# Uncrewed surface vessel, 6.9 m

**Who and why**
- Survey and offshore supply crews need to send instruments or stores out without people aboard.
- The product is a decked, diesel-powered motor boat that steers itself or is steered by radio.

**Work**
- Payload: 1,000 kg, as two 500 kg modules of up to 700 × 550 mm in plan. Their cradles lock into standard cargo track.
- Each module gets 12 V at 30 A and a 100 Mbit data link.
- 20 knots fully laden, for six hours on one filling.

**Size and handling**
- Hull 6.9 m long; beam 2.5 m at most, for the road.
- 1,000 kg at most, without fuel and payload.
- Travels on a trailer and launches in shallow water with its propeller fitted.
- The ship lifts it fully laden, on an adjustable frame with four upright strops. The stern points also take a 4 kN tow line from any direction.
- A 25 kg, 450 N outboard must be able to bring it home.

**Environment and safety**
- Salt water, sun, air up to 35 °C. Slams of 5 g; 2 g sideways on the payload.
- A holed bow must not flood the payload.
- A stop on board and one by radio must halt the engine, even if a relay has stuck.
- The engine can be exchanged without cutting the deck.

**Business**
- Ten boats a year.
- Build cost aim: €160,000 a boat, with tooling spread over 100 boats.
- We are a small workboat yard with timber, metal and plastics shops. Outside firms cast, forge, machine, mould, print and cut for us, and chandlers supply marine equipment.

The designer's answer:

**What the boat has to push**

Laden, I have 900 kg of boat, 1,000 kg of payload and about 130 kg of fuel: 2.03 t, or 19.9 kN. I take planing drag as a fifth of the weight, so 4.0 kN. At 20 knots (10.3 m/s) that is 41 kW of thrust power, and at 55% propulsive efficiency about 75 kW at the engine. A 2.0 litre marine diesel giving 260 N m at 4,000 rpm delivers 109 kW, which leaves a margin for weather and fouling. At 220 g/kWh, six hours burn about 117 litres.

There are three ways to put that power in the water. A fixed shaft needs a 422 mm propeller permanently under the bottom, which is wrong for a trailer and a shallow slip, and its shaft line pushes the engine into the payload space. A water jet solves the draught but gives less thrust per kilowatt at a laden 20 knots. A sterndrive puts the engine against the transom and tilts its propeller up. I buy the drive complete: at ten boats a year, gear and casting tools of our own would break the cost aim.

Its bevel gears reduce 2:1. The propeller, of 483 mm pitch, then turns at 2,000 rpm and would advance 16.1 m/s, or 31 knots, without slip. Twenty knots is well inside that.

**Five hatches, and where the weight goes**

The deck is a row of five equal hatches at 800 mm pitch. Engine and batteries lie under the first two, the tank under the third, and the two payload modules under the last two. The modules straddle the bulkhead at y = 3100, and the forward lifting eyes stand in that bulkhead. So the payload hangs directly from the forward strops, and the stern eyes carry only boat and fuel.

The forward pair takes the payload's 9.8 kN and about half of the boat and fuel, 5.0 kN: 7.4 kN an eye. Each eye is a 12 mm stainless plate in the plane of the bulkhead. The bar over its strop slot is 12 mm deep and spans 24 mm, so it sees 77 MPa. Six M12 bolts share the pull into 12 mm plywood: 7,400 / (6 × 12 × 12) = 8.6 MPa in bearing.

The tank's body, 880 × 600 × 300 mm outside, holds about 155 litres. It is bent and welded aluminium with three baffles.

**Skins**

Hull and deck have about 30 m² of skin. In 5 mm aluminium that is about 400 kg. Moulded thermoset, 8 mm in the hull and 6 mm in the deck, is about 285 kg. The difference would take the boat past 1,000 kg, so aluminium loses.

I press the skins from bakelite in closed moulds. Both faces come out to size, which the bonded joints need, and gutters, coamings and screw ribs come with the deck. Their upright faces get 1 or 2° of draft. These tools are the dearest in the project, so three of the five lids share one mould.

The deck carries a lip, 50 mm deep, that is bonded inside the hull's sides and transom. Five plywood bulkheads are cut flat and stand in 3 mm of paste. Nibs on their edges keep that gap. Three of them have non-return drain valves that lead aft to two bilge pumps. The fourth, at y = 3900, has a hatch with an O-ring and the two screws of a payload socket, whose holes go right through and must be sealed, but no drain: a drain there would let water from a holed bow aft through the payload bays. The fifth, at y = 5200, has no hole at all: damage ahead of it floods only the forepeak.

**Getting the engine in and out**

The engine is about 760 mm wide and longer than one hatch. One long lid would put a seal half as long again on one latch, so I keep two lids and make the strip between them removable. It is bolted to two splice plates. With strip and plates off, the opening is 790 × 1460 mm. The engine isn't symmetrical: a straight lift leaves about 7 mm to the deck on the port side, and next to nothing at a gas spring's fixed ball, so the fitter must guide it to starboard.

The front mounts stand on two plywood beds that also carry the battery shelf. In a 5 g slam, half the engine presses 6.13 kN on a front mount and torque reaction adds 0.53 kN. Over its 60 × 154 mm foot that is 0.7 MPa.

**Steering, trim and shift**

An electric screw actuator pushes a 180 mm tiller inside the transom, out of the sea. At 30° of lock toward the actuator the lever is shortest, 150 mm, and 6 kN still gives 900 N m. I allow 620 N m as the continuous need, which sea trials must confirm. Dead ahead the same push makes 1,080 N m, and the tiller's 24 mm square sees 1,080,000 / (0.208 × 24³) = 376 MPa in shear, so that shaft is hardened stainless steel. The screw locks itself and holds course without current.

Propeller thrust of 4 kN acts 565 mm below the trim axis: 2.3 kN m. The trim drive is rated at 3.0. At full tilt the two cylinders have their shortest lever, 162 mm. Each then pushes 9.3 kN, which is 61 bar on a 44 mm piston; they are built for 200.

The shift actuator moves a cable by 45 mm. Its sheath is held at both ends and bends no tighter than 85 mm.

**Air, water and heat**

Engine air enters by a printed cowl on the first lid that faces aft, away from spray. A baffle box below it sheds water into a fixed funnel, so no hose hangs on the lid. A blower draws from over the batteries and discharges through the port side. I estimate the bay at 11 K above outside air, and the sealed control box at 12 K above the bay.

Sea water, 80 l/min, runs at 2.3 m/s through the narrowest 27 mm bore. It leaves with the exhaust.

**Stopping it**

A stop signal to a relay isn't enough, since the relay may have welded. The current for ignition, contactor, start and trim therefore runs through the stop loop itself: the button, the extinguisher's pressure switch and the radio's stop receiver in series. Opening any of them removes the feed. Bilge pumps and lamps stay live.

There are two 12 V batteries, one to start and one for everything else. Cables run in saddles high under both side facets and pass the bulkheads in sealing grommets.

**Small metalwork and the outboard's bracket**

Brackets and plates are laser-cut stainless or aluminium sheet, bent where needed, which takes no tooling. The outboard hangs on a parallelogram that swings through 60° between locked ends. Two springs help, but I estimate that they carry only 12 of 61 N m with the motor raised.

**Building and servicing**

Core, beds, bulkheads and stringers are bonded into the open hull. The drive goes on the transom. The engine is lowered and slid 105 mm aft on to the input shaft. Tank, soles, rails and the shelf with batteries and controls follow. The deck, complete with its lids, is bonded on last; then come the chafe guards, the trim cylinders and the propeller. Later, engine, batteries, pumps and controls are reached through the hatches.

**Check against the brief**

- Length and beam: met, 6.9 m and 2.26 m.
- Mass: not shown yet. The budget is 900 kg of the 1,000 allowed, but the bottom's added stringers and the gas spring aren't in it; their mass must be added, and the first boat must be weighed.
- Modules: met. An opening is about 658 mm long, and about 790 mm wide beside the gas spring.
- Payload data: met, a 100 Mbit link for each module. Power: met. One 30 A fuse for both sockets would blow when both draw fully, so each has its own 40 A fuse and a cable of 2 × 6 mm²; the longer one, 3.1 m, loses about 0.5 V. Two sockets at 30 A, the control box at 15 A and steering at 33 A take 108 A, and the alternator gives 150. Trim and shift add 53 A for seconds, which makes 161 A, so the fuse block is rated at 200. What the alternator gives at slow engine speed is to be tested.
- Twenty knots laden for six hours: to be tested. The tank holds a third more than my estimate.
- Lift: sized for 7.4 kN forward and 2.5 kN aft an eye; to be proof-loaded. These are still weights, and a ship's heave adds to them: the buyer must give the lifting factor, and eyes and plywood must be worked out with it first. The stern strops don't hang free: the transom's top edge stands about 35 mm aft of their eyes. A half-round stainless chafe guard, 12 mm thick, is bonded to the hull's transom just under the edge there. Each strop bends some 13° round it, presses on it with 0.6 kN and passes the edge 6 mm clear. Tow: the stern eyes are rated at 500 kg in any direction; the transom behind them is to be tested.
- Trailer and shallow launch: met with the propeller on, but the tilted leg still hangs a few centimetres below the keel behind the transom, so the trailer must end ahead of it.
- Outboard: carried; the way home on 450 N is to be tested. Lifting is heavy, and the lever must be held while the knobs are loosened. A lockable gas spring, freed only by a trigger on the lever's grip, must replace the two springs, so that the motor can't drop; the arms' pins stand close together for one, so I must find its seats as well as its force. With the pad down and the leg above 20° of trim, steering must stay within 20°: the autopilot has yet to be set to hold it there at any trim above 20°, and to trim no higher while the leg is turned further.
- Slams: missed by the bottom. The engine mounts' seats are low in stress. At 2 g sideways each of a module's twelve rail screws takes 820 N in shear; their pull-out is to be tested. The bottom is the weak spot. Across some 580 mm from an engine bed to the chine, each 10 kPa costs about 26 MPa, and bakelite is brittle. It needs slam and impact tests before any sea trial. A laden 5 g slam is 100 kN: on half of the bottom's 7 m² that is 29 kPa and 75 MPa, about where bakelite breaks. A stringer, drilled for bilge water as the beds are and bonded midway across this span on each side, and across the like spans in the bays ahead, quarters the stress; its depth has to be worked out.
- 35 °C air: to be tested; I expect 58 °C in the control box.
- Salt water and sun: not shown. Zinc anodes guard the leg and the trim cylinders, but the bakelite needs a weathering test, and a coating if its surface chalks.
- Holed bow: met once the socket's two screw holes at y = 3900 are sealed. No drain leads aft from ahead of y = 3900; the bay between there and y = 5200 is emptied by hand, through its hatch.
- Engine exchange: met by the layout. Stuck relay: met for those on the relay board, but not for the radio's stop receiver. If its one contact welds, a stop by radio can't open the loop; a second, separate contact must go in series with it.
- Cost: not costed. The bought drive, the shared lid mould, and flat or printed small parts serve it; the large closed moulds work against it. Prices for moulds and bought parts, and the yard's hours, must be added up against €160,000 a boat before release.

The model that follows doesn't have the lockable gas spring, the bottom's added stringers or the second contact for the radio's stop yet. All three must be in it before I release it.

design.py (build123d, millimetres) builds the pieces and their assembly, and ends with product, the parts list, where each made piece names the folder of its shop programs. Its other words: bodies: what moves as one, the first standing still; joins: how the copies of a body hold; joints: a tree, each at 0 in the pose drawn; stops: copies that meet at the end of a range; loops: pins that close a linkage; couples: gears, screws, belts and cables; springs: their two ends; cables: drawn only; order: each copy with the way it comes from, and how far; show: about six seconds of the product at work; stands: false if it is held, hung or bolted down; carries: the load of its use; yearly: how many are made in a year; spec: the ratings, loads, sizes and flows of such a product; drives: what moves each axis; tools: tool points with their payload; balances: it walks, flies, swims or balances; unit: two parts of one bought reducer or screw. Part 1 of 6:

FILE: design.py
"""Uncrewed surface vessel, 6.9 m, with one inboard diesel and a sterndrive.

The boat's own frame: x to starboard, y forward, z up, the origin where the crank line meets the transom's outer face."""
import functools
import math

from build123d import *


ADD, CUT, KEEP = Mode.ADD, Mode.SUBTRACT, Mode.INTERSECT
SIDES = (1, -1)  # starboard, port


def sin(degrees):
    return math.sin(math.radians(degrees))


def cos(degrees):
    return math.cos(math.radians(degrees))


def tan(degrees):
    return math.tan(math.radians(degrees))


def frame(origin, z_dir, x_dir=(1, 0, 0)):
    return Plane(origin=origin, x_dir=x_dir, z_dir=z_dir).location


# ---------------------------------------------------------------- hull
LENGTH, BEAM = 6900, 2260
RAKE = 16  # the transom leans aft
DECK_Z, DECK_HALF, DECK_END = 535, 476, 4050
FACET_SLOPE = 38
TIP = (0, round(LENGTH - DECK_Z * tan(RAKE)), 470)
CREASE_X, CREASE_Y = 776, 4175  # where the bow facet meets the side facet at the knuckle
KEEL_Z, PAD_HALF, BOTTOM_Z, DEADRISE = -360, 92, -334, 8
HULL_WALL, SHELL_WALL, DRAFT = 8, 6, 2
GLUE_LINE, BOW_NIB_W = 0.2, 500  # at the bow the skin falls away from a square edge, which touches keel and deck, and the paste fills the wedge
BOND_GAP, NIB_W, NIB_XS = 3, 60, (150, 390)  # bonding paste round a bulkhead, and the nibs, sanded at the dry fit, that keep its room
LIP_DEPTH, LIP_T, LIP_SWELL, LIP_GAP, LIP_YS = 50, 5, 2, 2, (-160, 6350)  # the deck's lip is bonded about 35 deep inside sides and transom, in a wedge of paste 2 to 15 thick
LIP_NOTCH_X, LIP_NOTCH_W, LIP_NOTCH_Z = 440, 84, 508  # it passes over the nuts of the vents and of the lamp's foot


def bottom_z(x, wall=0):
    """Height of the flat bottom panel, outside or (with the wall) inside."""
    return BOTTOM_Z + (abs(x) - PAD_HALF) * tan(DEADRISE) + wall / cos(DEADRISE)


# Control stations of the hull lines: y, keel z, pad (x, z), chine (x, z), ledge (inner x, outer x, z), top of the side (x, z).
STATIONS = [
    (-200, KEEL_Z, PAD_HALF, BOTTOM_Z, 907, bottom_z(907), 917, 1123, -78, BEAM / 2 + 3, 70),
    (400, KEEL_Z, PAD_HALF, BOTTOM_Z, 907, bottom_z(907), 917, 1121, -78, BEAM / 2 + 3, 75),
    (1000, KEEL_Z, PAD_HALF, BOTTOM_Z, 895, bottom_z(895), 908, 1104, -72, 1131, 85),
    (1650, KEEL_Z, PAD_HALF, BOTTOM_Z, 860, bottom_z(860), 882, 1066, -55, 1118, 100),
    (2300, KEEL_Z, PAD_HALF, BOTTOM_Z, 800, bottom_z(800), 838, 1008, -22, 1075, 135),  # forebody under the knuckle
    (2950, KEEL_Z, PAD_HALF, BOTTOM_Z, 715, bottom_z(715), 778, 930, 22, 1012, 195),
    (3570, KEEL_Z, PAD_HALF, BOTTOM_Z, 605, bottom_z(605), 700, 826, 72, 922, 265),
    (4175, KEEL_Z, PAD_HALF, BOTTOM_Z, 470, bottom_z(470), 598, 698, 120, 806, 335),
    (4850, KEEL_Z, PAD_HALF, BOTTOM_Z, 300, bottom_z(300), 460, 536, 168, 648, 375),
    (5620, -345, 40, -318, 130, -240, 276, 324, 225, 430, 415),
    (6240, -200, 12, -170, 44, -40, 112, 136, 290, 214, 465),
    (6550, 150, 6, 175, 22, 260, 44, 54, 360, 96, 490),
    (TIP[1], 410, 1.5, 418, 2, 428, 2.6, 3, 440, 5, 515),
]
STEM = 45

# ---------------------------------------------------------------- deck and hatches
HATCHES, HATCH_PITCH, FIRST_SEAM = 5, 800, -100
SEAMS = [FIRST_SEAM + k * HATCH_PITCH for k in range(HATCHES + 1)]
BAYS = [y + HATCH_PITCH / 2 for y in SEAMS[:-1]]
STRIP, GUTTER_W, GUTTER_DEPTH, HATCH_GAP = 30, 920, 26, 6
GUTTER_L = HATCH_PITCH - STRIP
WELL_Z = DECK_Z - GUTTER_DEPTH - SHELL_WALL
OPENING, COAMING, DECK_RIB = (820, 660), 10, 10
LID = (GUTTER_W - 2 * HATCH_GAP, GUTTER_L - 2 * HATCH_GAP)
LID_SKIN, LID_DEPTH = 5, 23
RIB_T, RIB_H, RIB_XS, RIB_Y = 6, 32, (120, 370), 312  # the frame under a lid, stiff enough for one latch to shut it all round
LOW_RIB = (10, 26)  # thickness and height of the three ribs that cross the engine
GASKET_T, GASKET_SQUEEZE, GASKET_LAP = 12, 4, 3  # soft EPDM foam under the lid, 10 kPa where the coaming presses in: a hand shuts the lid with 140 N
CHANNEL_W, CHANNEL_X = 12, 453  # joins the gutters along both sides, and leads them aft to a drain on each
DRAINS, DRAIN_D, DRAIN_BORE, DRAIN_DROP, DRAIN_TAIL = [(side * 440, 78) for side in SIDES], 20, 15, 18, 40
BRIDGE_HALF, BRIDGE_GAP = 395, 1  # the deck between the first two hatches unbolts, and the engine lifts out through 790 x 1460
SPLICE, SPLICE_HOLES = (90, 116, 5), [(x * 25, y * 43) for x in SIDES for y in SIDES]
SPLICES = [(side * BRIDGE_HALF, SEAMS[1]) for side in SIDES]
EYE_X, EYE_W, EYE_L, EYE_SLOT, EYE_BAR = 425, 56, 130, (24, 14), 12  # the forward strops come up at the deck's edges, in the seam ahead of the fourth hatch
FILLER_AT, STOP_AT, PORT_D = (-530, 2000), (-760, 250), 48  # the fuel filler and the stop button lie flush in the port facet
AIR_AT, AIR_D, AIR_L = (-630, 52), 80, 55  # so does the blower's outlet
COAMING_Z = DECK_Z - LID_SKIN - GASKET_T + GASKET_SQUEEZE
GRIP_X, GRIP_W, NOTCH_L, NOTCH_DEPTH = 247, 110, 20, 9  # finger notches in each lid's forward edge
HINGE_X = [205, 310, 310, 310, 310]
HINGE_W, HINGE_LEAF, HINGE_RISE, HINGE_OPEN = 70, 2, 4, 100
HINGE_HOLES = [(x, (STRIP + HATCH_GAP) / 2) for x in (-22, 22)]
STRUT_X, STRUT_OUT, FOOT_DROP, HEAD_DROP = -391, 14, 26, 24  # the balls of a gas spring, from their brackets
STRUT_FOOT = Vector(0, 100, WELL_Z - FOOT_DROP - DECK_Z - HINGE_RISE)  # from the hinge
STRUT_HEAD = Vector(0, 400, -HINGE_RISE - LID_SKIN - HEAD_DROP)
STRUT_SHUT, STRUT_OPEN = ((STRUT_HEAD.rotate(Axis.X, a) - STRUT_FOOT).length for a in (0, HINGE_OPEN))
LATCH_W, LATCH_H, LATCH_TRAVEL, LATCH_HOLE, LATCH_BOLT_W = 110, 18, 10, 43, 40
NOTCHES = [(-GRIP_X, GRIP_W), (0, LATCH_BOLT_W + 6), (GRIP_X, GRIP_W)]  # x, width
COWL_AT, COWL_D, COWL_FLANGE, COWL_PCD, COWL_SCREWS = (-245, 125), 176, 208, 193, 8
COWL_HOLES = [(COWL_PCD / 2 * cos(a), COWL_PCD / 2 * sin(a)) for a in (360 * (k + 0.5) / COWL_SCREWS for k in range(COWL_SCREWS))]
COWL_BORE, COWL_FLANGE_T, BAFFLE_DEPTH = 150, 6, 82
SPOUT_AT, SPOUT_D, SPOUT_BORE, BAFFLE_CONE, BAFFLE_TAIL = (-35, -20), 18, 12, 110, 10  # the baffle box's spout, from the cowl's axis
FUNNEL_D, FUNNEL_GAP, FUNNEL_S, FUNNEL_HALF = 56, 5, 308, 14  # the spout ends just over a funnel on the transom, so no hose hangs on the lid
COWL_MOUTH, COWL_RIM = (164, 146), (4, 6)
POSTS_AT, POST_STUD = [(45, 835), (-255, 1260)], 16
BLANKS = [(147, 893), (163, 893)]  # two screws shut the holes of a spare antenna mount
TREAD = (745, 46, 1)
TREADS = [(890, -1.3), (996, -2.2), (1075, -3.2)]  # x of each strip's middle, and its turn on the facet
TREAD_Y = 1575

# ---------------------------------------------------------------- transom: x, s (up the transom), and out of it
TRANSOM = Rot(90 + RAKE, 0, 0)
CORE_T, CORE_HALF, CORE_TOP = 22, 610, 375  # two layers of plywood
TRANSOM_T = HULL_WALL + 2 * CORE_T
SKIN_CUTOUT = [(61, 222, 6), (61, 138, 10), (88, 110, 20), (88, -100, 20), (70, -193, 20)]  # x, z
CORE_CUTOUT = [(94, 228, 8), (94, 184, 8), (60, 184, 8), (60, 142, 8), (95, 110, 20), (95, -216, 25)]  # x, s; the tiller swings in its head
DRIVE_BOLTS = [(side * x, s) for x, s in ((40, 260), (122, 70), (122, -60), (55, -240)) for side in SIDES]
EYES = [(side * 345, 316) for side in SIDES]
GUARD_W, GUARD_R, GUARD_S = 56, 12, 536  # a half-round bar on the hull, just under the transom's top edge, holds each stern strop 6 clear of that edge
VENTS = [(side * 447, 499) for side in SIDES]
OUTLETS = [(355, 423), (428, 423), (-412, 437)]
VENT_D, OUTLET_D, GLAND_D = 32, 24, 16
ANTENNA_AT, ANTENNA_LEAN, ANTENNA_OUT, ANTENNA_SHELF = (150, 470), 6, 40, 50
ANTENNA_T, ANTENNA_STUD = 6, 23
ANTENNA_HOLES = [(x, s) for x in (-23, 23) for s in (-17, 15)]
LAMP_AT, LAMP_LEAN, LAMP_OUT, POLE_D, POLE_L = (392, 484), 5.5, 26, 20, 555
LAMP_HOLES = [(-20, -20), (20, 20)]
LIGHT_AT, LIGHT_HOLES = (398, -240), [(x, s) for x in (-24, 24) for s in (-46, -8, 30)]

# ---------------------------------------------------------------- auxiliary motor bracket, on the transom
AUX_AT = (-355, 208)
AUX_RISE, AUX_DROP = 30, 60  # the arms stand raised, and swing down by this much; sized for an outboard of 25 kg and 450 N
ARM_L, ARM_W, ARM_H, ARM_T, ARM_END, ARM_PIVOT = 222, 80, 30, 2, 13, 17
ANGLE_L, ANGLE_T, ANGLE_CHEEK, ANGLE_FOOT, ANGLE_PIVOT = 150, 4, 52, 44, 35
PIVOTS, ANGLE_BOLTS, ANGLE_BOLT_X, CHEEK_X = 108, 114, 64, ARM_W / 2 + 0.5
PIVOT_HOLE, STAY_PIN, SLEEVE_D, SLEEVE_WALL = 8.2, 50, 12, 1.5
LEVER_L, LEVER_W, LEVER_T, LEVER_X = 250, 30, 4, CHEEK_X + ANGLE_T + 0.5
STAY_D, STAY_L, STAY_PLAY = 8, 130, 0.4
KNOB_BUSH, LEVER_SEAT = (14, 2.5), (14.4, 2)  # each knob's bush locks in a seat of the lever
KNOB_X, KNOB_FREE, KNOB_OFF = LEVER_X + LEVER_T - LEVER_SEAT[1] + KNOB_BUSH[1], 3, 15  # turns until it frees the lever, and until it comes off
PAD, PAD_UP, PAD_COUNTERBORE = (192, 262, 38), 48, (19, 17)
PAD_MARK = (11, 1)
PAD_HOLES = [(x * ANGLE_BOLT_X, s * ANGLE_BOLTS / 2) for x in SIDES for s in SIDES]
BACKING_STRIP = (36, 4)  # behind the core, under each pair of bolts: 1.4 kN press on the plywood with under 2 MPa
SPRING_D, SPRING_WIRE, SPRING_X = 26, 3.4, 22
SPRING_COILS, SPRING_FREE = 44, 156  # 2.3 N/mm each: with the motor they carry 12 of 61 N m raised, 35 of 60 half way, and 41 of 43 lowered
LOWER_IN, UPPER_IN = (Vector(0, side * PIVOTS / 2, ANGLE_PIVOT) for side in (-1, 1))
ARM_WAY = Vector(0, sin(AUX_RISE), cos(AUX_RISE))
LOWER_OUT, UPPER_OUT = LOWER_IN + ARM_WAY * ARM_L, UPPER_IN + ARM_WAY * ARM_L
STAY_AT = UPPER_OUT - ARM_WAY * STAY_PIN
STAY_SLOT = [math.hypot(PIVOTS - STAY_PIN * sin(a), STAY_PIN * cos(a)) for a in (AUX_RISE, AUX_RISE - AUX_DROP)]
SPRING_L = (LOWER_OUT - UPPER_IN).length - SLEEVE_D

# ---------------------------------------------------------------- sterndrive; the leg's frame has its origin at the gimbal's centre
GIMBAL_Y, TRIM, TRIM_MAX, STEER = -118, 43, 50, 30
GIMBAL = Pos(0, GIMBAL_Y, 0)
LEG = GIMBAL * Rot(-TRIM, 0, 0)
FLANGE_T, INNER_PLATE_T = 16, 14
FLANGE = [(74, 282, 14), (78, 186, 20), (156, 95, 30), (156, -62, 40), (128, -135, 60), (90, -225, 40), (74, -292, 20)]  # x, s
SEAL_IN, SEAL_W, SEAL_T, DRIVE_TAP = 5, 6, 3.6, 27  # the groove of the transom seal, whose 4.5 cord is squeezed by a fifth; depth of the bolts' threads
# The wet exhaust, about 6300 mm2 from the turbine to the sea: 0.17 m3/s run at 27 m/s, against 10 kPa
EXHAUST_Z, EXHAUST_BORE, EXHAUST_PIPE, BELLOWS_PORT = -128, 90, 100, 56
SPIGOT, SPIGOT_PORT, SPIGOT_YS, SPIGOT_TAP = (118, 122), (96, 72), (-10, 124), 22
EXHAUST_BOLTS = [(x * 40, EXHAUST_Z + z * 52) for x in SIDES for z in SIDES]
DOWNPIPE, RISER_FLAT, RISER_WALL = (-205, 138), (68, 114), 4  # x, y; depth and height of the pipe behind the flywheel
RISER_COLLAR, RISER_TOP, ELBOW_END, SLEEVE_LAP, HOSE_WALL = -10, 75, 95, 40, 6  # the hose begins 50 above the loaded waterline
HOSE_BEAD = (102, 4)  # at the ends of pipe and elbow: diameter and width
CLIP_W, CLIP_ZS = 12, (RISER_TOP - 35, RISER_TOP - 17, ELBOW_END + 5, ELBOW_END + 23)
LEG_FLANGE, LEG_TOP, LEG_SPLIT, PLATE_Z = -135, 60, -290, -336
SHAFT_Y, PROP_Z, SKEG_Y, SKEG_Z, GEARCASE_END, GEARCASE_D = -179, -565, -170, -798, -255, 114
LIFT = SKEG_Y * sin(TRIM) - SKEG_Z * cos(TRIM)  # crank line above the floor
SHIFT_WAY, SHIFT_Y, SHIFT_D = (56, -52), -106, 8  # the cable's x and z through the transom; the shift shaft down the leg
SHIFT_LEVER, SHIFT_CRANK, SHIFT_ENTRY = 50, 20, Vector(48, -50, -65)  # where the sheath ends in the bell housing
SHIFT_CABLE, SHIFT_BEND = 6, 85
LEG_STUDS = [(side * x, z) for x, z in ((66, 30), (68, -16), (66, -114)) for side in SIDES]
CAP_SCREWS = [(side * 36, y) for y in (-152, -262) for side in SIDES]
UPPER_GEARS, LOWER_GEARS = (30, 36), (25, 125 / 3)  # pitch radii, 20 : 24 and 15 : 25
CROSSES, CLUTCH_TRAVEL, DOGS, DOG_BITE = 72, 18, 6, 6
SHIFT_STROKE = CLUTCH_TRAVEL * SHIFT_LEVER / SHIFT_CRANK  # at the cable, neutral is 15 wide
SHIFT_SWING = math.degrees(math.asin(CLUTCH_TRAVEL / 2 / SHIFT_CRANK))  # to either side of neutral
REAR_CROSS = (LEG * Pos(0, -CROSSES / 2, 0)).position
FRONT_CROSS = Vector(0, REAR_CROSS.Y + math.sqrt(CROSSES**2 - REAR_CROSS.Z**2), 0)
YOKE_TILT = math.degrees(math.asin(REAR_CROSS.Z / CROSSES))
RAM_X, RAM_BARREL, RAM_ROD, RAM_PISTON = 135, 335, 362, 20
RING_PIN, LEG_PIN = Vector(0, 0, -214), Vector(0, -415, -230)
RAM_FOOT, RAM_HEAD = (GIMBAL * Pos(RING_PIN)).position, (LEG * Pos(LEG_PIN)).position
RAM_STOP = ((Rot(-TRIM_MAX, 0, 0) * Pos(LEG_PIN)).position - RING_PIN).length + 1 - RAM_ROD + RAM_PISTON  # the piston lands on its gland at full trim
PROP_CLOCK, PROP_HUB, PROP_FLARE, PROP_PITCH = -10, 172, 69, 483
# Blade sections: radius, chord, thickness, skew in degrees, distance behind the hub's front.
BLADE = [(36, 116, 14, -2, 81), (56, 132, 12, 0, 88), (90, 155, 9, 4, 101), (124, 169, 7, 7, 113), (156, 161, 5, 12, 126), (184, 131, 4, 15, 139), (202, 84, 3, 17, 149), (211, 28, 2, 18, 154)]
TILLER_L, TILLER_Z, TILLER_T = 180, 198, 14
HOOD_Z, SWIVEL_D, SWIVEL_TOP, SWIVEL_SQUARE, HUB_D, HUB_RISE = 179, 30, 22, 24, 42, 4
HOOD_CORNER, HOOD_BEVEL = (63, -147), 9  # x, y; both lower corners are bevelled, so that the leg's cap passes at full lock and full trim
STEER_X, CLEVIS_H, STEER_PIN = 460, 30, 14  # both pins are in double shear
STEER_Y, STEER_Z, STEER_SEAT = GIMBAL_Y + TILLER_L, TILLER_Z + TILLER_T / 2, TILLER_Z + TILLER_T
STEER_ROD, STEER_NUT, STEER_OVER = 310, 20, 0.3  # the rod's nut lands in the actuator just past either lock
STEER_TRAVEL = [math.hypot(STEER_X + side * TILLER_L * sin(STEER), TILLER_L * (1 - cos(STEER))) - STEER_X + side * STEER_OVER for side in (-1, 1)]
STEER_BRACKET_T, STEER_BRACKET_W, STEER_EDGE = 8, 160, 22
STEER_BRACKET_X = STEER_X + STEER_BRACKET_W / 2 - STEER_EDGE
STEER_HOLES = [(side * x, s) for x, s in ((32, 36), (64, 36), (64, 80)) for side in SIDES]

# ---------------------------------------------------------------- inside, all
BED_X, BED_W, BED_Z = 286, 70, -78.5  # the engine's mounts stand 572 apart
FRONT_MOUNT_Y, REAR_MOUNT_Y, REAR_MOUNT_X, MOUNT_HOLE = 571.5, 114, 100, 62
MOUNT_STUD, MOUNT_H, MOUNT_NUT, MOUNT_SLOT, ENGINE_FOOT, REAR_BUSH = 16, 118, (24, 14.8), 8, (-8, 10), 36  # the engine is aligned by 11 up or down on the studs, and by 4 each way in the slots
PLY = 12
BULKHEADS = [*SEAMS[2:], 5200]
BAY_WALL = BULKHEADS[0] - PLY / 2
STRINGER_W, STRINGER_Z, STRINGER_L = 45, -200, HATCH_PITCH - PLY
RAIL, RAIL_FLOOR, RAIL_YS = (34, 760, 13), 4, range(-350, 351, 140)  # 500 kg at 2 g sideways put 820 N of shear and 860 N of pull on each screw
RAIL_SCREWS = [(side * BED_X, y) for y in RAIL_YS for side in SIDES]
SOLE = (1000, STRINGER_L - 8)
SOLE_SCREWS = [(side * BED_X, y) for y in (RAIL_YS[0], RAIL_YS[-1]) for side in SIDES]
SOLE_Z = STRINGER_Z + PLY
GROMMET_D = 32
VENT_HOSE, VENT_TAIL, VENT_BORE = 23, 16, 12.5  # the tank's vent has 123 mm2 at its narrowest: filling at 60 l/min raises 0.2 kPa
WAYS = {"power": (-560, 370, 10), "far power": (-560, 320, 10), "network": (-510, 370, 6), "sender": (470, 400, 6), "vent": (-470, 290, VENT_HOSE), "return": (530, 290, 10), "supply": (590, 290, 14),
        "earth": (480, 290, 6)}  # x, z, d: each line passes a bulkhead in a grommet of its own size
LIMBER_VALVE_D, LIMBER_VALVE_Z = 25, -313  # lets the bilge water of the tank's and the payload's bays aft to the pumps, and none forward
HAND_HOLE = (0, 120, 250)  # x, z, d in the forward bulkhead
SHELF, SHELF_Y = (920, 480), 1245
SHELF_Z = BED_Z + PLY
SHELF_SCREWS = [(side * BED_X, y) for y in (-215, 215) for side in SIDES]
BATTERY, BATTERY_X, TRAY_T = (172, 305, 200), 330, 2
BATTERY_PLAY, BATTERY_PAD = 3, (150, 20)  # foam at the ends and soft hose on the rods take up a case that is 2 mm over or under its size
CLAMP_BAR, CLAMP_ROD_X = (212, 30, 4), BATTERY[0] / 2 + BATTERY_PLAY + 3
TRAY_HALF = BATTERY[1] / 2 + TRAY_T + BATTERY_PLAY
BOX, BOX_WALL, BOX_LID = (380, 280, 120), 4, 22
BOX_SCREWS = [(x * (BOX[0] / 2 - 11), y * (BOX[1] / 2 - 11)) for x in SIDES for y in SIDES]
BOX_FEET = [(x * 150, y * (BOX[1] / 2 + 12)) for x in SIDES for y in SIDES]
GLAND_Z = 80
BOX_GLANDS = [(21 * (2 * k - 7), end, GLAND_Z) for end in (-1, 1) for k in range(8)] + [(126, end, 44) for end in (-1, 1)]  # x, aft or forward wall, z
PLATE, PLATE_SEAT = (330, 240, 3), 12
PLATE_SCREWS = [(x * 152, y * 108) for x in SIDES for y in SIDES]
BOARD, BOARD_AT, STANDOFF = (150, 100, 1.6), (-65, -52), 12
BOARD_HOLES = [(x * (BOARD[0] / 2 - 5), y * (BOARD[1] / 2 - 5)) for x in (-1, 0, 1) for y in SIDES]
PLUGS = {"blower": (-57, 42), "lamp": (-41, 42), "underwater lamp": (-25, 42), "trim": (16, 42), "engine": (37, 42), "contactor": (56, 42),
         "supply": (-56, -42), "converter": (-18, -42), "stop": (18, -42), "control": (47, -42)}  # on the relay board
MODULES = {"Autopilot": ((80, -62), (90, 56, 26)), "Computer": ((70, 48), (110, 90, 42)), "Radio": ((-85, 88), (80, 42, 22)), "Converter": ((-85, 32), (80, 48, 28))}
TANK, TANK_T, TANK_END_T, TANK_RISE, TANK_FOOT = (880, 600, 300), 3, 4, 12, 45
TANK_BAFFLES, TAB_YS, TAB_L = (-220, 0, 220), (-200, 0, 200), 120  # welded through the top, which then bears 55 MPa at the test's 20 kPa
TANK_NECKS, NECK_D, NECK_BORE, NECK_H, NECK_COLLAR = [(-345, FILLER_AT[1] - BAYS[2]), (345, -120)], 64, 52, 34, 70
TANK_HOLES = [(side * (TANK[0] / 2 + 30), y) for side in SIDES for y in (-240, 0, 240)]
SEACOCK_AT, SEACOCK_D, SEA_HOSE, SEA_BORE = (-385, 330), 42, 32, 27  # aft and beside the engine bed, still 40 under the surface at 31 kn; 80 l/min run at 1.7 m/s in the hose
PUMP_X, PUMP_YS, PUMP_D, PUMP_H, PUMP_TAIL = 42, (215, 940), 72, 105, (65, 40)  # the bilge pumps stand beside the keel, and leave about 20 mm, or 4 l
FORWARD_EYES = [(side * EYE_X, DECK_Z) for side in SIDES]  # x, z in the plane of the third bulkhead; 7.4 kN each with the full payload
EYE_BOLTS, CHEEK_BOLTS = [(0, -62), (0, -104)], [(x * 24, -z) for z in (180, 255, 330) for x in SIDES]  # through the eye; through the plywood, which bears 9 MPa
BACKING, EYE_PLATE, EYE_PLATE_TOP, EYE_BOLT_HOLE = (80, 80, 5), (90, 314, 3), -40, 12.5
SADDLE_X, SADDLE_YS = 600, (320, 740, 1100)

CORE_FACE = TRANSOM * Pos(0, 0, -TRANSOM_T) * Rot(0, 180, 0)  # the transom's inner face; its x runs to port
BULKHEAD_FACE = frame((0, BAY_WALL, 0), (0, -1, 0))
BED_FACE = frame((BED_X - BED_W / 2, 0, 0), (-1, 0, 0), (0, -1, 0))
BED_BACK = frame((BED_X + BED_W / 2, 0, 0), (1, 0, 0), (0, 1, 0))  # the starboard bed's outer face
# Units that are fixed by two feet: the face, the place on it, half the distance of the screws.
UNITS = {
    "Trim pump": (CORE_FACE, (-450, -10), 75),
    "Shift actuator": (BED_BACK, (650, -115), 92),
    "Oil bottle": (CORE_FACE, (190, 290), 52),
    "Blower": (CORE_FACE, (515, 100), 78),
    "Level switch": (BED_FACE, (-860, -250), 32),
    "Bilge fuse box": (BULKHEAD_FACE, (-440, 190), 45),
    "Start isolator": (BULKHEAD_FACE, (BATTERY_X, 290), 50),
    "Service isolator": (BULKHEAD_FACE, (-BATTERY_X, 290), 50),
    "Fuse block": (BULKHEAD_FACE, (-120, 290), 95),
    "Contactor": (BULKHEAD_FACE, (120, 290), 45),
    "Extinguisher": (BULKHEAD_FACE, (0, 435), 175),
    "Fuel filter": (BULKHEAD_FACE, (590, 90), 60),
    "Strainer": (BULKHEAD_FACE, (-580, 90), 80),
    "Coolant bottle": (BULKHEAD_FACE, (-770, 90), 65),
}
FOOT_T, PILOT, UNIT_BOLT_HOLE = 5, 2.8, 6.6
# The heavy ones are bolted through the bulkhead, by feet of this height; in a slam of 5 g the full strainer pulls each bolt with 130 N
BOLTED = {"Extinguisher": 70, "Fuel filter": 100, "Strainer": 120, "Coolant bottle": 100}
FUNNEL_FEET = [(side * FUNNEL_HALF - COWL_AT[0] - SPOUT_AT[0], FUNNEL_S) for side in SIDES]  # on the core's face


def feet(face, bolted=False):
    """The holes, on that face, of the units that are screwed or bolted to it."""
    return [(x + side * half, y) for name, (on, (x, y), half) in UNITS.items() if on is face and (name in BOLTED) == bolted for side in SIDES]


def shifted(points, by):
    return [(p[0] + by[0], p[1] + by[1]) for p in points]


def sized(points, d):
    return [(*p, d) for p in points]


# ================================================================ features, added to the part that is being built
def both(half):
    """An outline from its starboard half."""
    return [*half, *[(-p[0], *p[1:]) for p in half[::-1] if p[0]]]


def outline(points):
    """A face through (u, v) or (u, v, corner radius)."""
    with BuildSketch() as sketch:
        Polygon(*[p[:2] for p in points], align=None)
        for u, v, radius in (p for p in points if len(p) > 2):
            fillet(sketch.vertices().sort_by_distance((u, v, 0))[0], radius)
    return sketch.face()


def oblong(width, length, radius=0, at=(0, 0)):
    return [(at[0] + a * width / 2, at[1] + b * length / 2, *([radius] if radius else [])) for a, b in ((1, 1), (-1, 1), (-1, -1), (1, -1))]


def hexagon(flats):
    return [(flats / 2 / cos(30) * cos(a), flats / 2 / cos(30) * sin(a)) for a in range(0, 360, 60)]


def splines(d, teeth=12, depth=2):
    return [((d / 2 - depth * (k % 2)) * cos(180 * k / teeth), (d / 2 - depth * (k % 2)) * sin(180 * k / teeth)) for k in range(2 * teeth)]


def prism(points, plane, start, end, mode=ADD):
    extrude(plane.offset(start) * outline(points), end - start, dir=plane.z_dir, mode=mode)


def along_x(points, x0, x1, mode=ADD):
    prism(points, Plane.YZ, x0, x1, mode)


def along_y(points, y0, y1, mode=ADD):
    prism(points, Plane.XZ, -y1, -y0, mode)


def along_z(points, z0, z1, mode=ADD):
    prism(points, Plane.XY, z0, z1, mode)


def block(x, y, z, radius=0, mode=ADD):
    """A box between the given limits, with all edges rounded."""
    (x0, x1), (y0, y1), (z0, z1) = sorted(x), sorted(y), sorted(z)
    box = Solid.make_box(x1 - x0, y1 - y0, z1 - z0, Plane((x0, y0, z0)))
    add(box.fillet(radius, box.edges()) if radius else box, mode=mode)


def rod(a, b, d, d_end=None, mode=ADD):
    way = Vector(b) - Vector(a)
    plane = Plane(origin=a, z_dir=way)
    add(Solid.make_cone(d / 2, d_end / 2, way.length, plane) if d_end else Solid.make_cylinder(d / 2, way.length, plane), mode=mode)


def turned(profile, origin=(0, 0, 0), way=(0, 0, 1), mode=ADD):
    """A profile of (radius, height) revolved about the line from origin along way."""
    add(Solid.revolve(Plane.XZ * outline(profile), 360, Axis.Z).moved(Plane(origin=origin, z_dir=way).location), mode=mode)


def drill(holes, z0, z1, place=Location()):
    """Holes (x, y, d) along z."""
    add([Solid.make_cylinder(d / 2, z1 - z0, Plane((x, y, z0))).moved(place) for x, y, d in holes], mode=CUT)


def countersink(points, d, top, depth):
    """Holes with a seat for wood screws of that diameter."""
    for x, y in points:
        turned([(0, 0), (d, 0), (d / 2 + 0.25, 0.25 - d / 2), (d / 2 + 0.25, -depth), (0, -depth)], (x, y, top), mode=CUT)


def drafted(size, radius, at, z0, z1, draft=DRAFT, mode=ADD):
    """A rounded rectangle of that size at z0, which shrinks by the draft toward z1."""
    less = abs(z1 - z0) * tan(draft)
    ends = [Pos(*at, z) * outline(oblong(size[0] - 2 * k, size[1] - 2 * k, radius - k)).outer_wire() for z, k in ((z0, 0), (z1, less))]
    add(Solid.make_loft(ends, ruled=True), mode=mode)


def mounting_feet(half, bolted=0):
    """For two wood screws, or with a height for two bolts."""
    along_z(oblong(2 * half + 20, bolted or 30, 6), 0, FOOT_T)
    if bolted:
        drill([(side * half, 0, UNIT_BOLT_HOLE) for side in SIDES], 0, FOOT_T)
    else:
        countersink([(half, 0), (-half, 0)], 4, FOOT_T, FOOT_T)


# ================================================================ hull
def inset(line, wall):
    """A half section (x, z), from the keel up, moved inward by the wall."""
    ways = [(Vector(b) - Vector(a)).normalized() for a, b in zip(line, line[1:])]
    normals = [Vector(-w.Y, w.X) for w in ways]
    pairs = zip([Vector(-normals[0].X, normals[0].Y), *normals], [*normals, normals[-1]])
    moved = [Vector(p) + (a + b) * (wall / (1 + a.dot(b))) for p, (a, b) in zip(line, pairs)]
    return [(p.X if k else 0, p.Y) for k, p in enumerate(moved)]


def half_section(station, wall):
    y, keel, pad_x, pad_z, chine_x, chine_z, ledge_x, side_x, ledge_z, top_x, top_z = station
    above = [(chine_x, chine_z), (ledge_x, ledge_z), (side_x, ledge_z), (top_x, top_z)]
    if not wall:
        return y, [(0, keel), (0.96 * pad_x, (keel + pad_z) / 2), (pad_x, pad_z), *above]
    if y == TIP[1]:
        return y - STEM, [(0, keel), *[(x / 2, z) for x, z in above]]
    vee = pad_z - pad_x * (chine_z - pad_z) / (chine_x - pad_x)  # the keel pad is solid
    return y, inset([(0, vee), *above], wall)


def faired(halves):
    """A solid along the splines that these half sections control."""
    sections = [[(x, y, z) for x, z in both(half)] for y, half in halves]
    spans = len(sections) - 3
    lines = [Edge.make_bspline(points, [0, 0, 0, *range(spans + 1), spans, spans, spans], 3) for points in zip(*sections)]
    panels = [Face.make_surface_from_curves(a, b) for a, b in zip(lines, [*lines[1:], lines[0]])]
    ends = [Face(Wire.make_polygon(points)) for points in (sections[0], sections[-1])]
    return Solid(Shell(panels + ends)).fix()


@functools.cache
def hull_body(wall=0):
    """What lies within the hull lines and ahead of the transom, less that wall; it runs on up past the deck."""
    with BuildPart() as body:
        add(faired([(y, [*half, (half[-1][0], DECK_Z + 100)]) for y, half in (half_section(station, wall) for station in STATIONS)]))
        split(bisect_by=Plane(TRANSOM).offset(-wall), keep=Keep.BOTTOM)
    return body.part


def facet_z(x):
    return DECK_Z - (abs(x) - DECK_HALF) * tan(FACET_SLOPE)


def roof_planes():
    """The deck, the foredeck and the four facets."""
    tip = Vector(TIP)
    planes = [Plane((0, 0, DECK_Z)), Plane(origin=tip, z_dir=(0, DECK_Z - tip.Z, tip.Y - DECK_END))]
    for side in SIDES:
        corner, crease = Vector(side * DECK_HALF, DECK_END, DECK_Z), Vector(side * CREASE_X, CREASE_Y, facet_z(CREASE_X))
        planes += [Plane(origin=corner, z_dir=(side * sin(FACET_SLOPE), 0, cos(FACET_SLOPE))), Plane(origin=corner, z_dir=(crease - corner).cross(tip - corner) * side)]
    return planes


@functools.cache
def roof(drop=0):
    """What lies under those planes, each lowered by drop."""
    with BuildPart() as wedge:
        block((-BEAM, BEAM), (-500, LENGTH + 200), (-2500, 2 * DECK_Z))
        for plane in roof_planes():
            split(bisect_by=plane.offset(-drop), keep=Keep.BOTTOM)
    return wedge.part


def lip_section(station, out):
    """A face of the lip at a station: upright but for its draft, and that far outside the lip's foot."""
    y, half = half_section(station, HULL_WALL + LIP_GAP)
    low, high = (Vector(x, y, z) for x, z in half[-2:])
    foot = high
    if y < TIP[1] - STEM:
        foot = min((Axis(low, high - low).intersect(plane.offset(-LIP_DEPTH * plane.z_dir.Z)) for plane in roof_planes() if plane.z_dir.X >= 0), key=lambda p: p.Z)
    return y, [(max(foot.X + out + (z - foot.Z) * tan(math.copysign(DRAFT, out)), 1), z) for z in (KEEL_Z, DECK_Z + 100)]


def within_lip(out):
    """What lies inside that face of the lip, along both sides and across the transom."""
    heights = [(x, facet_z(x) - LIP_DEPTH) for x in (-BEAM / 2, -DECK_HALF, DECK_HALF, BEAM / 2)]
    foot = [Vector(x, (HULL_WALL + LIP_GAP) / cos(RAKE) - z * tan(RAKE) - out, z) for x, z in heights]
    up = Vector(0, -tan(math.copysign(DRAFT, out)), 1)
    with BuildPart() as room:
        add(faired([lip_section(station, out) for station in STATIONS]))
        for a, b in zip(foot, foot[1:]):
            split(bisect_by=Plane(origin=a, z_dir=up.cross(b - a)))
    return room.part


@functools.cache
def lip_band():
    """The room along both knuckles and the transom that the lip and its glue take."""
    with BuildPart() as band:
        block((-BEAM, BEAM), LIP_YS, (KEEL_Z + 100, DECK_Z + 50))
        add(roof(2), mode=KEEP)
        add(roof().moved(Pos(0, 0, -LIP_DEPTH)), mode=CUT)
        add(within_lip(-LIP_T), mode=CUT)
    return band.part


def deck_lip():
    with BuildPart() as lip:
        add(lip_band() & hull_body(HULL_WALL + LIP_GAP) & within_lip(LIP_SWELL))
        for side in SIDES:
            drafted((LIP_NOTCH_W, LIP_NOTCH_W), 6, (side * LIP_NOTCH_X, -LIP_NOTCH_Z * tan(RAKE)), DECK_Z - 2 * LIP_DEPTH, LIP_NOTCH_Z, mode=CUT)
    return lip.part


@functools.cache
def drive_opening():
    with BuildPart() as opening:
        along_y(both(SKIN_CUTOUT), -400, 100)
        split(bisect_by=Plane(TRANSOM).offset(-HULL_WALL), keep=Keep.TOP)
    return opening.part


AUX_BOLTS = shifted(PAD_HOLES, AUX_AT)
THROUGH_CORE = sized(DRIVE_BOLTS, 11) + sized(EYES, 12.5) + sized(AUX_BOLTS, 6.6) + sized([LIGHT_AT], 10)
SKIN_HOLES = (THROUGH_CORE + sized(VENTS, VENT_D + 0.5) + sized(OUTLETS, OUTLET_D + 0.5) + sized([ANTENNA_AT], GLAND_D + 0.5) + sized([LAMP_AT], 8)
              + sized(shifted(ANTENNA_HOLES, ANTENNA_AT) + shifted(LAMP_HOLES, LAMP_AT), 5.5) + sized(shifted(LIGHT_HOLES, LIGHT_AT), 4.5))
SEACOCK = Pos(*SEACOCK_AT, bottom_z(SEACOCK_AT[0])) * Rot(0, DEADRISE, 0)


@functools.cache
def make_lower_hull():
    """Bottom, steps, ledges, sides and transom skin in one moulding."""
    with BuildPart() as hull:
        add(hull_body())
        add(hull_body(HULL_WALL), mode=CUT)
        add(roof(SHELL_WALL), mode=KEEP)
        add(drive_opening(), mode=CUT)
        drill(SKIN_HOLES, -HULL_WALL - 1, 1, TRANSOM)
        drill([(0, 0, SEACOCK_D + 0.5)], -1, HULL_WALL + 1, SEACOCK)
    return hull.part


CHANNELS = [(side * CHANNEL_X, y, CHANNEL_W) for y in SEAMS[1:-1] for side in SIDES if y != BULKHEADS[2]]  # x, y, width
POCKET_W = 2 * (CHANNEL_X - EYE_X) + CHANNEL_W
CHANNELS += [(x, BULKHEADS[2], POCKET_W) for x, _ in FORWARD_EYES]  # here they widen, and a lifting eye stands in each


@functools.cache
def gutters():
    """The room that the five hatches and their latches take out of the deck."""
    with BuildPart() as room:
        for y in BAYS:
            drafted((GUTTER_W, GUTTER_L), 24, (0, y), DECK_Z + 1, DECK_Z - GUTTER_DEPTH)
            drafted([v + 2 * COAMING for v in OPENING], 40 + COAMING, (0, y), COAMING_Z, DECK_Z - GUTTER_DEPTH, -DRAFT, CUT)
            drafted(OPENING, 40, (0, y), COAMING_Z + 1, WELL_Z)
        for y in SEAMS[1:]:
            drafted((LATCH_W + 2, STRIP + 6), 3, (0, y), DECK_Z + 1, DECK_Z - LATCH_H)
        for x, y, width in CHANNELS:
            drafted((width, 3 * STRIP), 3, (x, y), DECK_Z + 1, DECK_Z - GUTTER_DEPTH)
        for x, _ in FORWARD_EYES:
            drafted((EYE_W + 2 * LIP_GAP, PLY + 2 * LIP_GAP), 2, (x, BULKHEADS[2]), DECK_Z - GUTTER_DEPTH + 1, WELL_Z)
    return room.part


@functools.cache
def bridge_room(gap=0):
    with BuildPart() as room:
        drafted((2 * (BRIDGE_HALF - gap), 8 * STRIP), 2, (0, SEAMS[1]), DECK_Z + 1, WELL_Z)
    return room.part


HINGES = [(side * x, y + (STRIP + HATCH_GAP) / 2) for x, y in zip(HINGE_X, SEAMS) for side in SIDES]
HINGE_PILOTS = [(x + dx, y - dy) for x, y in HINGES for dx, dy in HINGE_HOLES]
LATCH_PILOTS = [(side * LATCH_HOLE, y) for y in SEAMS[1:] for side in SIDES]
DECK_PILOT, HINGE_PILOT_DEPTH, LATCH_PILOT_DEPTH = 3.6, 17, 11
SPLICE_BOLTS = [hole for at in SPLICES for hole in shifted(SPLICE_HOLES, at)]
DECK_HOLES = [*[((x, y, DECK_Z), DECK_PILOT, HINGE_PILOT_DEPTH) for x, y in HINGE_PILOTS], *[((x, y, DECK_Z - LATCH_H), DECK_PILOT, LATCH_PILOT_DEPTH) for x, y in LATCH_PILOTS],
              *[((x, y, DECK_Z - GUTTER_DEPTH), d, SHELL_WALL + d / 2) for x, y, d in sized(DRAINS, DRAIN_D + 0.5) + sized(SPLICE_BOLTS, 6.6)]]  # mouth, d, depth
BRIDGE_HOLES = [hole for hole in DECK_HOLES if abs(hole[0][0]) < BRIDGE_HALF and abs(hole[0][1] - SEAMS[1]) < 2 * STRIP]
SHELL_HOLES = [hole for hole in DECK_HOLES if hole not in BRIDGE_HOLES]
FILLER, STOP, AIR = (Pos(x, y, facet_z(x)) * Rot(0, -FACET_SLOPE, 0) for x, y in (FILLER_AT, STOP_AT, AIR_AT))
FACET_HOLES = [(FILLER, PORT_D + 0.5), (STOP, PORT_D + 0.5), (AIR, AIR_D + 0.5)]


@functools.cache
def shell_moulding():
    with BuildPart() as shell:
        add(roof())
        add(roof(SHELL_WALL), mode=CUT)
        for y in BAYS:
            drafted((GUTTER_W + 2 * SHELL_WALL, GUTTER_L + 2 * SHELL_WALL), 24 + SHELL_WALL, (0, y), DECK_Z - 1, WELL_Z)
        for y in SEAMS:  # ribs, for the screws and the bulkheads
            drafted((2 * (BRIDGE_HALF - DECK_RIB) if y == SEAMS[1] else 2 * DECK_HALF + 100, DECK_RIB), 2, (0, y), DECK_Z - 1, WELL_Z, 1)
        for y in SEAMS[1:]:
            drafted((LATCH_W + 2 + 2 * SHELL_WALL, STRIP + 6 + 2 * SHELL_WALL), 8, (0, y), DECK_Z - 1, DECK_Z - LATCH_H - SHELL_WALL)
        for x, y, width in CHANNELS:
            drafted((width + 2 * SHELL_WALL, 3 * STRIP), 3, (x, y), DECK_Z - 1, WELL_Z)
        add(roof(), mode=KEEP)
        add(hull_body(), mode=KEEP)
        add(gutters(), mode=CUT)
        add(deck_lip())
    return shell.part


@functools.cache
def make_upper_shell():
    """Deck with its gutters and coamings, foredeck, facets and the lip round sides and transom in one moulding."""
    with BuildPart() as shell:
        add(shell_moulding())
        add(bridge_room(), mode=CUT)
        add([Solid.make_cylinder(d / 2, depth, Plane(mouth, z_dir=(0, 0, -1))) for mouth, d, depth in SHELL_HOLES], mode=CUT)
        for place, d in FACET_HOLES:
            drill([(0, 0, d)], -SHELL_WALL - 1, 1, place)
    return shell.part


@functools.cache
def bridge_moulding():
    return shell_moulding() & bridge_room(BRIDGE_GAP)


def make_deck_bridge():
    """The strip between the first two hatches, with its gutters and coamings; it is bedded in sealant."""
    with BuildPart() as bridge:
        add(bridge_moulding())
        add([Solid.make_cylinder(d / 2, depth, Plane(mouth, z_dir=(0, 0, -1))) for mouth, d, depth in BRIDGE_HOLES], mode=CUT)
    return bridge.part


def make_splice_plate():
    return plate(oblong(*SPLICE[:2], 8), SPLICE[2], sized(SPLICE_HOLES, 6.6))

@functools.cache
def lid_hollow(k):
    """The underside of a lid: a rim, bosses for the hinges, pads under the notches."""
    with BuildPart() as hollow:
        drafted([v - 2 * LID_SKIN for v in LID], 15, (0, 0), -LID_DEPTH, -LID_SKIN)
        for x, y in lid_pilots(k):
            drafted((DECK_RIB, 22), 4, (x, y - 5), -LID_SKIN + 1, -HINGE_PILOT_DEPTH - 3, mode=CUT)
        for x, width in NOTCHES:
            drafted((width + 2 * LID_SKIN, 2 * (NOTCH_L + LID_SKIN)), 12, (x, LID[1] / 2), -LID_SKIN + 1, -NOTCH_DEPTH - LID_SKIN, mode=CUT)
    return hollow.part


@functools.cache
def lid_frame(k):
    with BuildPart() as ribs:
        for side in SIDES:
            t, height = LOW_RIB if k == 0 and side > 0 else (RIB_T, RIB_H)
            drafted((2 * (RIB_XS[-1] + RIB_T), t), 2, (0, side * RIB_Y), -LID_SKIN + 1, -LID_SKIN - height, 1)
            for x in RIB_XS:
                t, height = LOW_RIB if k == 0 and x == RIB_XS[0] else (RIB_T, RIB_H)
                drafted((t, 2 * RIB_Y), 2, (side * x, 0), -LID_SKIN + 1, -LID_SKIN - height, 1)
    return ribs.part


@functools.cache
def lid_body():
    with BuildPart() as lid:
        drafted(LID, 20, (0, 0), -LID_DEPTH, 0)
        for x, width in NOTCHES:
            drafted((width, 2 * NOTCH_L), 8, (x, LID[1] / 2), 1, -NOTCH_DEPTH, mode=CUT)
    return lid.part


def lid_pilots(k):
    return [(side * HINGE_X[k] + dx, dy - (GUTTER_L - HATCH_GAP) / 2) for side in SIDES for dx, dy in HINGE_HOLES]


COWL_ON_LID = (COWL_AT[0], COWL_AT[1] - BAYS[0])
LID_HOLES = [sized(shifted(COWL_HOLES, COWL_ON_LID), 4.5), [(x, y - BAYS[1], d) for x, y, d in sized(POSTS_AT, POST_STUD + 0.5) + sized(BLANKS, 4.5)], []]


@functools.cache
def cowl_port():
    with BuildPart() as port:
        rod((*COWL_ON_LID, -LID_SKIN), (*COWL_ON_LID, 0), COWL_BORE + 0.4, COWL_BORE)
    return port.part


def hatch(k):
    with BuildPart() as lid:
        add(lid_body())
        add(lid_hollow(k), mode=CUT)
        add(lid_frame(k))
        drill(sized(lid_pilots(k), DECK_PILOT), -HINGE_PILOT_DEPTH, 0)
        if LID_HOLES[k]:
            drill(LID_HOLES[k], -LID_SKIN, 0)
        if k == 0:
            add(cowl_port(), mode=CUT)
    return lid.part


def make_engine_hatch():
    return hatch(0)


def make_antenna_hatch():
    return hatch(1)


def make_bay_hatch():
    return hatch(2)


def make_gasket():
    with BuildPart() as gasket:
        for out, mode in ((COAMING + GASKET_LAP, ADD), (-GASKET_LAP, CUT)):
            along_z(oblong(*[v + 2 * out for v in OPENING], 40 + out), 0, GASKET_T, mode)
    return gasket.part


def make_tread():
    with BuildPart() as tread:
        along_z(oblong(TREAD[1], TREAD[0], 2), 0, TREAD[2])
    return tread.part


def cowl_body(wall):
    """The elbow, from its round foot to the mouth that faces aft: y, z, tilt, width, depth of each section."""
    rows = [(0, 0, 0, COWL_D, COWL_D), (0, 28, 4, COWL_D - 2, COWL_D - 2), (-6, 64, 20, 174, 178), (-26, 102, 44, 172, 182), (-60, 128, 70, 168, 166), (-106, 136, 94, *COWL_MOUTH)]
    wires = [Wire([Edge.make_ellipse(w / 2 - wall, d / 2 - wall)]).moved(Pos(0, y, z) * Rot(tilt, 0, 0)) for y, z, tilt, w, d in rows]
    return Solid.make_loft(wires), Plane(Pos(0, *rows[-1][:2]) * Rot(rows[-1][2], 0, 0))


def make_cowl():
    (outside, mouth), (inside, _) = cowl_body(0), cowl_body(5)
    with BuildPart() as cowl:
        add(outside)
        along_z(oblong(100, 86, 14, (0, -72)), 185, 215)  # the flat crown
        extrude(mouth.offset(-2) * Face(Wire([Edge.make_ellipse(*[v / 2 + COWL_RIM[0] for v in COWL_MOUTH])])), -COWL_RIM[1])
        split(bisect_by=mouth.offset(-2), keep=Keep.BOTTOM)
        add(inside, mode=CUT)
        split(bisect_by=Plane.XY.offset(2))
        turned([(COWL_BORE / 2, 0), (COWL_FLANGE / 2, 0), (COWL_FLANGE / 2, COWL_FLANGE_T, 2), (COWL_BORE / 2, COWL_FLANGE_T)])
        drill(sized(COWL_HOLES, 4.5), 0, COWL_FLANGE_T)
    return cowl.part


BAFFLE_TIP = -BAFFLE_DEPTH - BAFFLE_CONE
FUNNEL = Pos(*COWL_AT, DECK_Z - LID_SKIN) * Pos(*SPOUT_AT, BAFFLE_TIP - BAFFLE_TAIL - FUNNEL_GAP)  # the middle of its rim
FUNNEL_CONE, FUNNEL_L = 24, 50


def make_baffle_box():
    """A pot under the cowl: spray runs to its spout, air leaves by windows as large as the cowl's bore."""
    r, knee = COWL_BORE / 2, -BAFFLE_DEPTH
    with BuildPart() as pot:
        for wall, d, mode in ((4, SPOUT_D, ADD), (0, SPOUT_BORE, CUT)):
            rod((0, 0, 0), (0, 0, knee), COWL_BORE + 2 * wall, mode=mode)
            add(Solid.make_loft([Wire.make_circle(r + wall, Plane((0, 0, knee))), Wire.make_circle(d / 2, Plane((*SPOUT_AT, BAFFLE_TIP)))], ruled=True), mode=mode)
            rod((*SPOUT_AT, BAFFLE_TIP), (*SPOUT_AT, BAFFLE_TIP - BAFFLE_TAIL), d, mode=mode)
        turned([(r, 0), (COWL_FLANGE / 2, 0), (COWL_FLANGE / 2, -4), (r, -4)])
        for a in range(0, 180, 30):
            prism([(-14, -12), (14, -12), (14, knee + 25), (0, knee + 9), (-14, knee + 25)], Plane.XZ.rotated((0, 0, a)), -r - 6, r + 6, CUT)
        drill(sized(COWL_HOLES, 4.5), -4, 0)
    return pot.part


def funnel_foot():
    with BuildPart() as foot:
        mounting_feet(FUNNEL_HALF)
    return foot.part


def make_drip_funnel():
    """On an arm from the transom core, with a tail for the hose to the bilge."""
    r, seat = FUNNEL_D / 2, FUNNEL.inverse() * CORE_FACE * Pos(-FUNNEL.position.X, FUNNEL_S)
    with BuildPart() as funnel:
        block((-4, 4), (seat.position.Y - 10, 0), (-FUNNEL_CONE, 0))
        split(bisect_by=Plane(seat))
        add(funnel_foot().moved(seat))
        split(bisect_by=Plane.XY, keep=Keep.BOTTOM)
        turned([(0, 0), (r, 0), (r, -4), (SPOUT_D / 2, -FUNNEL_CONE - 2), (SPOUT_D / 2, -FUNNEL_L), (0, -FUNNEL_L)])
        turned([(0, 0), (r - 3, 0), (r - 3, -3), (SPOUT_BORE / 2, -FUNNEL_CONE), (SPOUT_BORE / 2, -FUNNEL_L), (0, -FUNNEL_L)], mode=CUT)
    return funnel.part


def core_outline():
    def edge(x):
        return (bottom_z(x, HULL_WALL) - HULL_WALL * sin(RAKE)) / cos(RAKE) + GLUE_LINE

    return both([(0, edge(0)), (CORE_HALF, edge(CORE_HALF)), (CORE_HALF, CORE_TOP, 40)])


STEER_BRACKET_S = (STEER_Z - STEER_BRACKET_T / 2 - TRANSOM_T * sin(RAKE)) / cos(RAKE)  # where its underside meets the core
CORE_HOLES = (THROUGH_CORE + sized([(-x, s) for x, s in feet(CORE_FACE) + FUNNEL_FEET] + shifted(LIGHT_HOLES, LIGHT_AT), PILOT)
              + sized(shifted(STEER_HOLES, (STEER_BRACKET_X, STEER_BRACKET_S)), 5.6))


def make_transom_core():
    with BuildPart() as core:
        along_z(core_outline(), 0, CORE_T)
        along_z(both(CORE_CUTOUT), 0, CORE_T, CUT)
        drill(CORE_HOLES, 0, CORE_T)
    return core.part


BULKHEAD_WAYS = [list(WAYS.values()), [WAYS["power"], WAYS["far power"], WAYS["network"]], [WAYS["far power"], WAYS["network"]], [], []]
SOCKET_AT, SOCKET_HALF = (-290, 220), 45
SOCKET_HOLES = sized([(SOCKET_AT[0] + side * SOCKET_HALF, SOCKET_AT[1]) for side in SIDES], PILOT)
CHEEK_HOLES = sized([hole for at in FORWARD_EYES for hole in shifted(CHEEK_BOLTS, at)], EYE_BOLT_HOLE)
UNIT_HOLES = sized(feet(BULKHEAD_FACE), PILOT) + sized(feet(BULKHEAD_FACE, bolted=True), UNIT_BOLT_HOLE)
BULKHEAD_HOLES = [*[[(0, LIMBER_VALVE_Z, LIMBER_VALVE_D + 0.2), *holes] for holes in (UNIT_HOLES, [], CHEEK_HOLES + SOCKET_HOLES)],
                  [HAND_HOLE, *SOCKET_HOLES], []]  # a holed bow can't drain aft to the payload, and the forepeak stays sealed, for buoyancy


def bulkhead(k):
    """Cut to the hull's inside at its forward face, and to the rib and the lips under the deck, less the room for the paste."""
    face = Plane.XZ.offset(-BULKHEADS[k] - PLY / 2)
    with BuildPart() as room:
        add(hull_body(HULL_WALL))
        add(roof(SHELL_WALL), mode=KEEP)
        add(lip_band(), mode=CUT)
        if BULKHEADS[k] in SEAMS:
            split(bisect_by=Plane.XY.offset(WELL_Z + GLUE_LINE), keep=Keep.BOTTOM)
        split(bisect_by=face)
    cut = face.to_local_coords(room.faces().filter_by(Plane.XZ).sort_by(Axis.Y)[-1])
    corners = [(e.position_at(0).X, e.position_at(0).Y) for e in cut.outer_wire().order_edges()]
    with BuildPart() as panel:
        with BuildSketch():
            add(outline(corners))
            if BULKHEADS[k] in SEAMS:
                offset(amount=-GLUE_LINE, kind=Kind.INTERSECTION)
                with Locations([(side * x, 0) for x in NIB_XS for side in SIDES]):
                    Rectangle(NIB_W, BEAM, mode=KEEP)
            else:
                Rectangle(BOW_NIB_W, BEAM, mode=KEEP)
            add(offset(outline(corners), -BOND_GAP, kind=Kind.INTERSECTION, mode=Mode.PRIVATE))
            if k == 2:
                with Locations(FORWARD_EYES):
                    Rectangle(EYE_W + 2, 2 * EYE_L + 2, mode=CUT)
        extrude(amount=PLY, dir=(0, 0, 1))
        if holes := [(x, z, GROMMET_D) for x, z, _ in BULKHEAD_WAYS[k]] + BULKHEAD_HOLES[k]:
            drill(holes, 0, PLY)
    return panel.part


def make_engine_bulkhead():
    return bulkhead(0)


def make_tank_bulkhead():
    return bulkhead(1)


def make_lifting_bulkhead():
    return bulkhead(2)


def make_forward_bulkhead():
    return bulkhead(3)


def make_collision_bulkhead():
    return bulkhead(4)


def beam_section(width, top, side=1):
    """A strip about its top's middle, bevelled to lie on the bottom."""
    return [(-width / 2, 0), *[(x, bottom_z(BED_X + side * x, HULL_WALL) - top) for x in (-width / 2, width / 2)], (width / 2, 0)]


SOLE_PILOT_DEPTH, RAIL_PILOT_DEPTH, SIDE_PILOT_DEPTH = 32, 36, 26
BED_START = TRANSOM_T / cos(RAKE) - BED_Z * tan(RAKE)
BED_PILOTS = [(FRONT_MOUNT_Y + side * MOUNT_HOLE, 5.6, 50) for side in SIDES] + [(SHELF_Y + y, 3.5, SOLE_PILOT_DEPTH) for x, y in SHELF_SCREWS if x > 0]  # y, d, depth
BED_DROP, MOUNT_PAD_L = {1: 0, -1: PLY}, 190  # the port bed lies lower, clear of the engine's belt guard, and has a pad under the mount and under the shelf
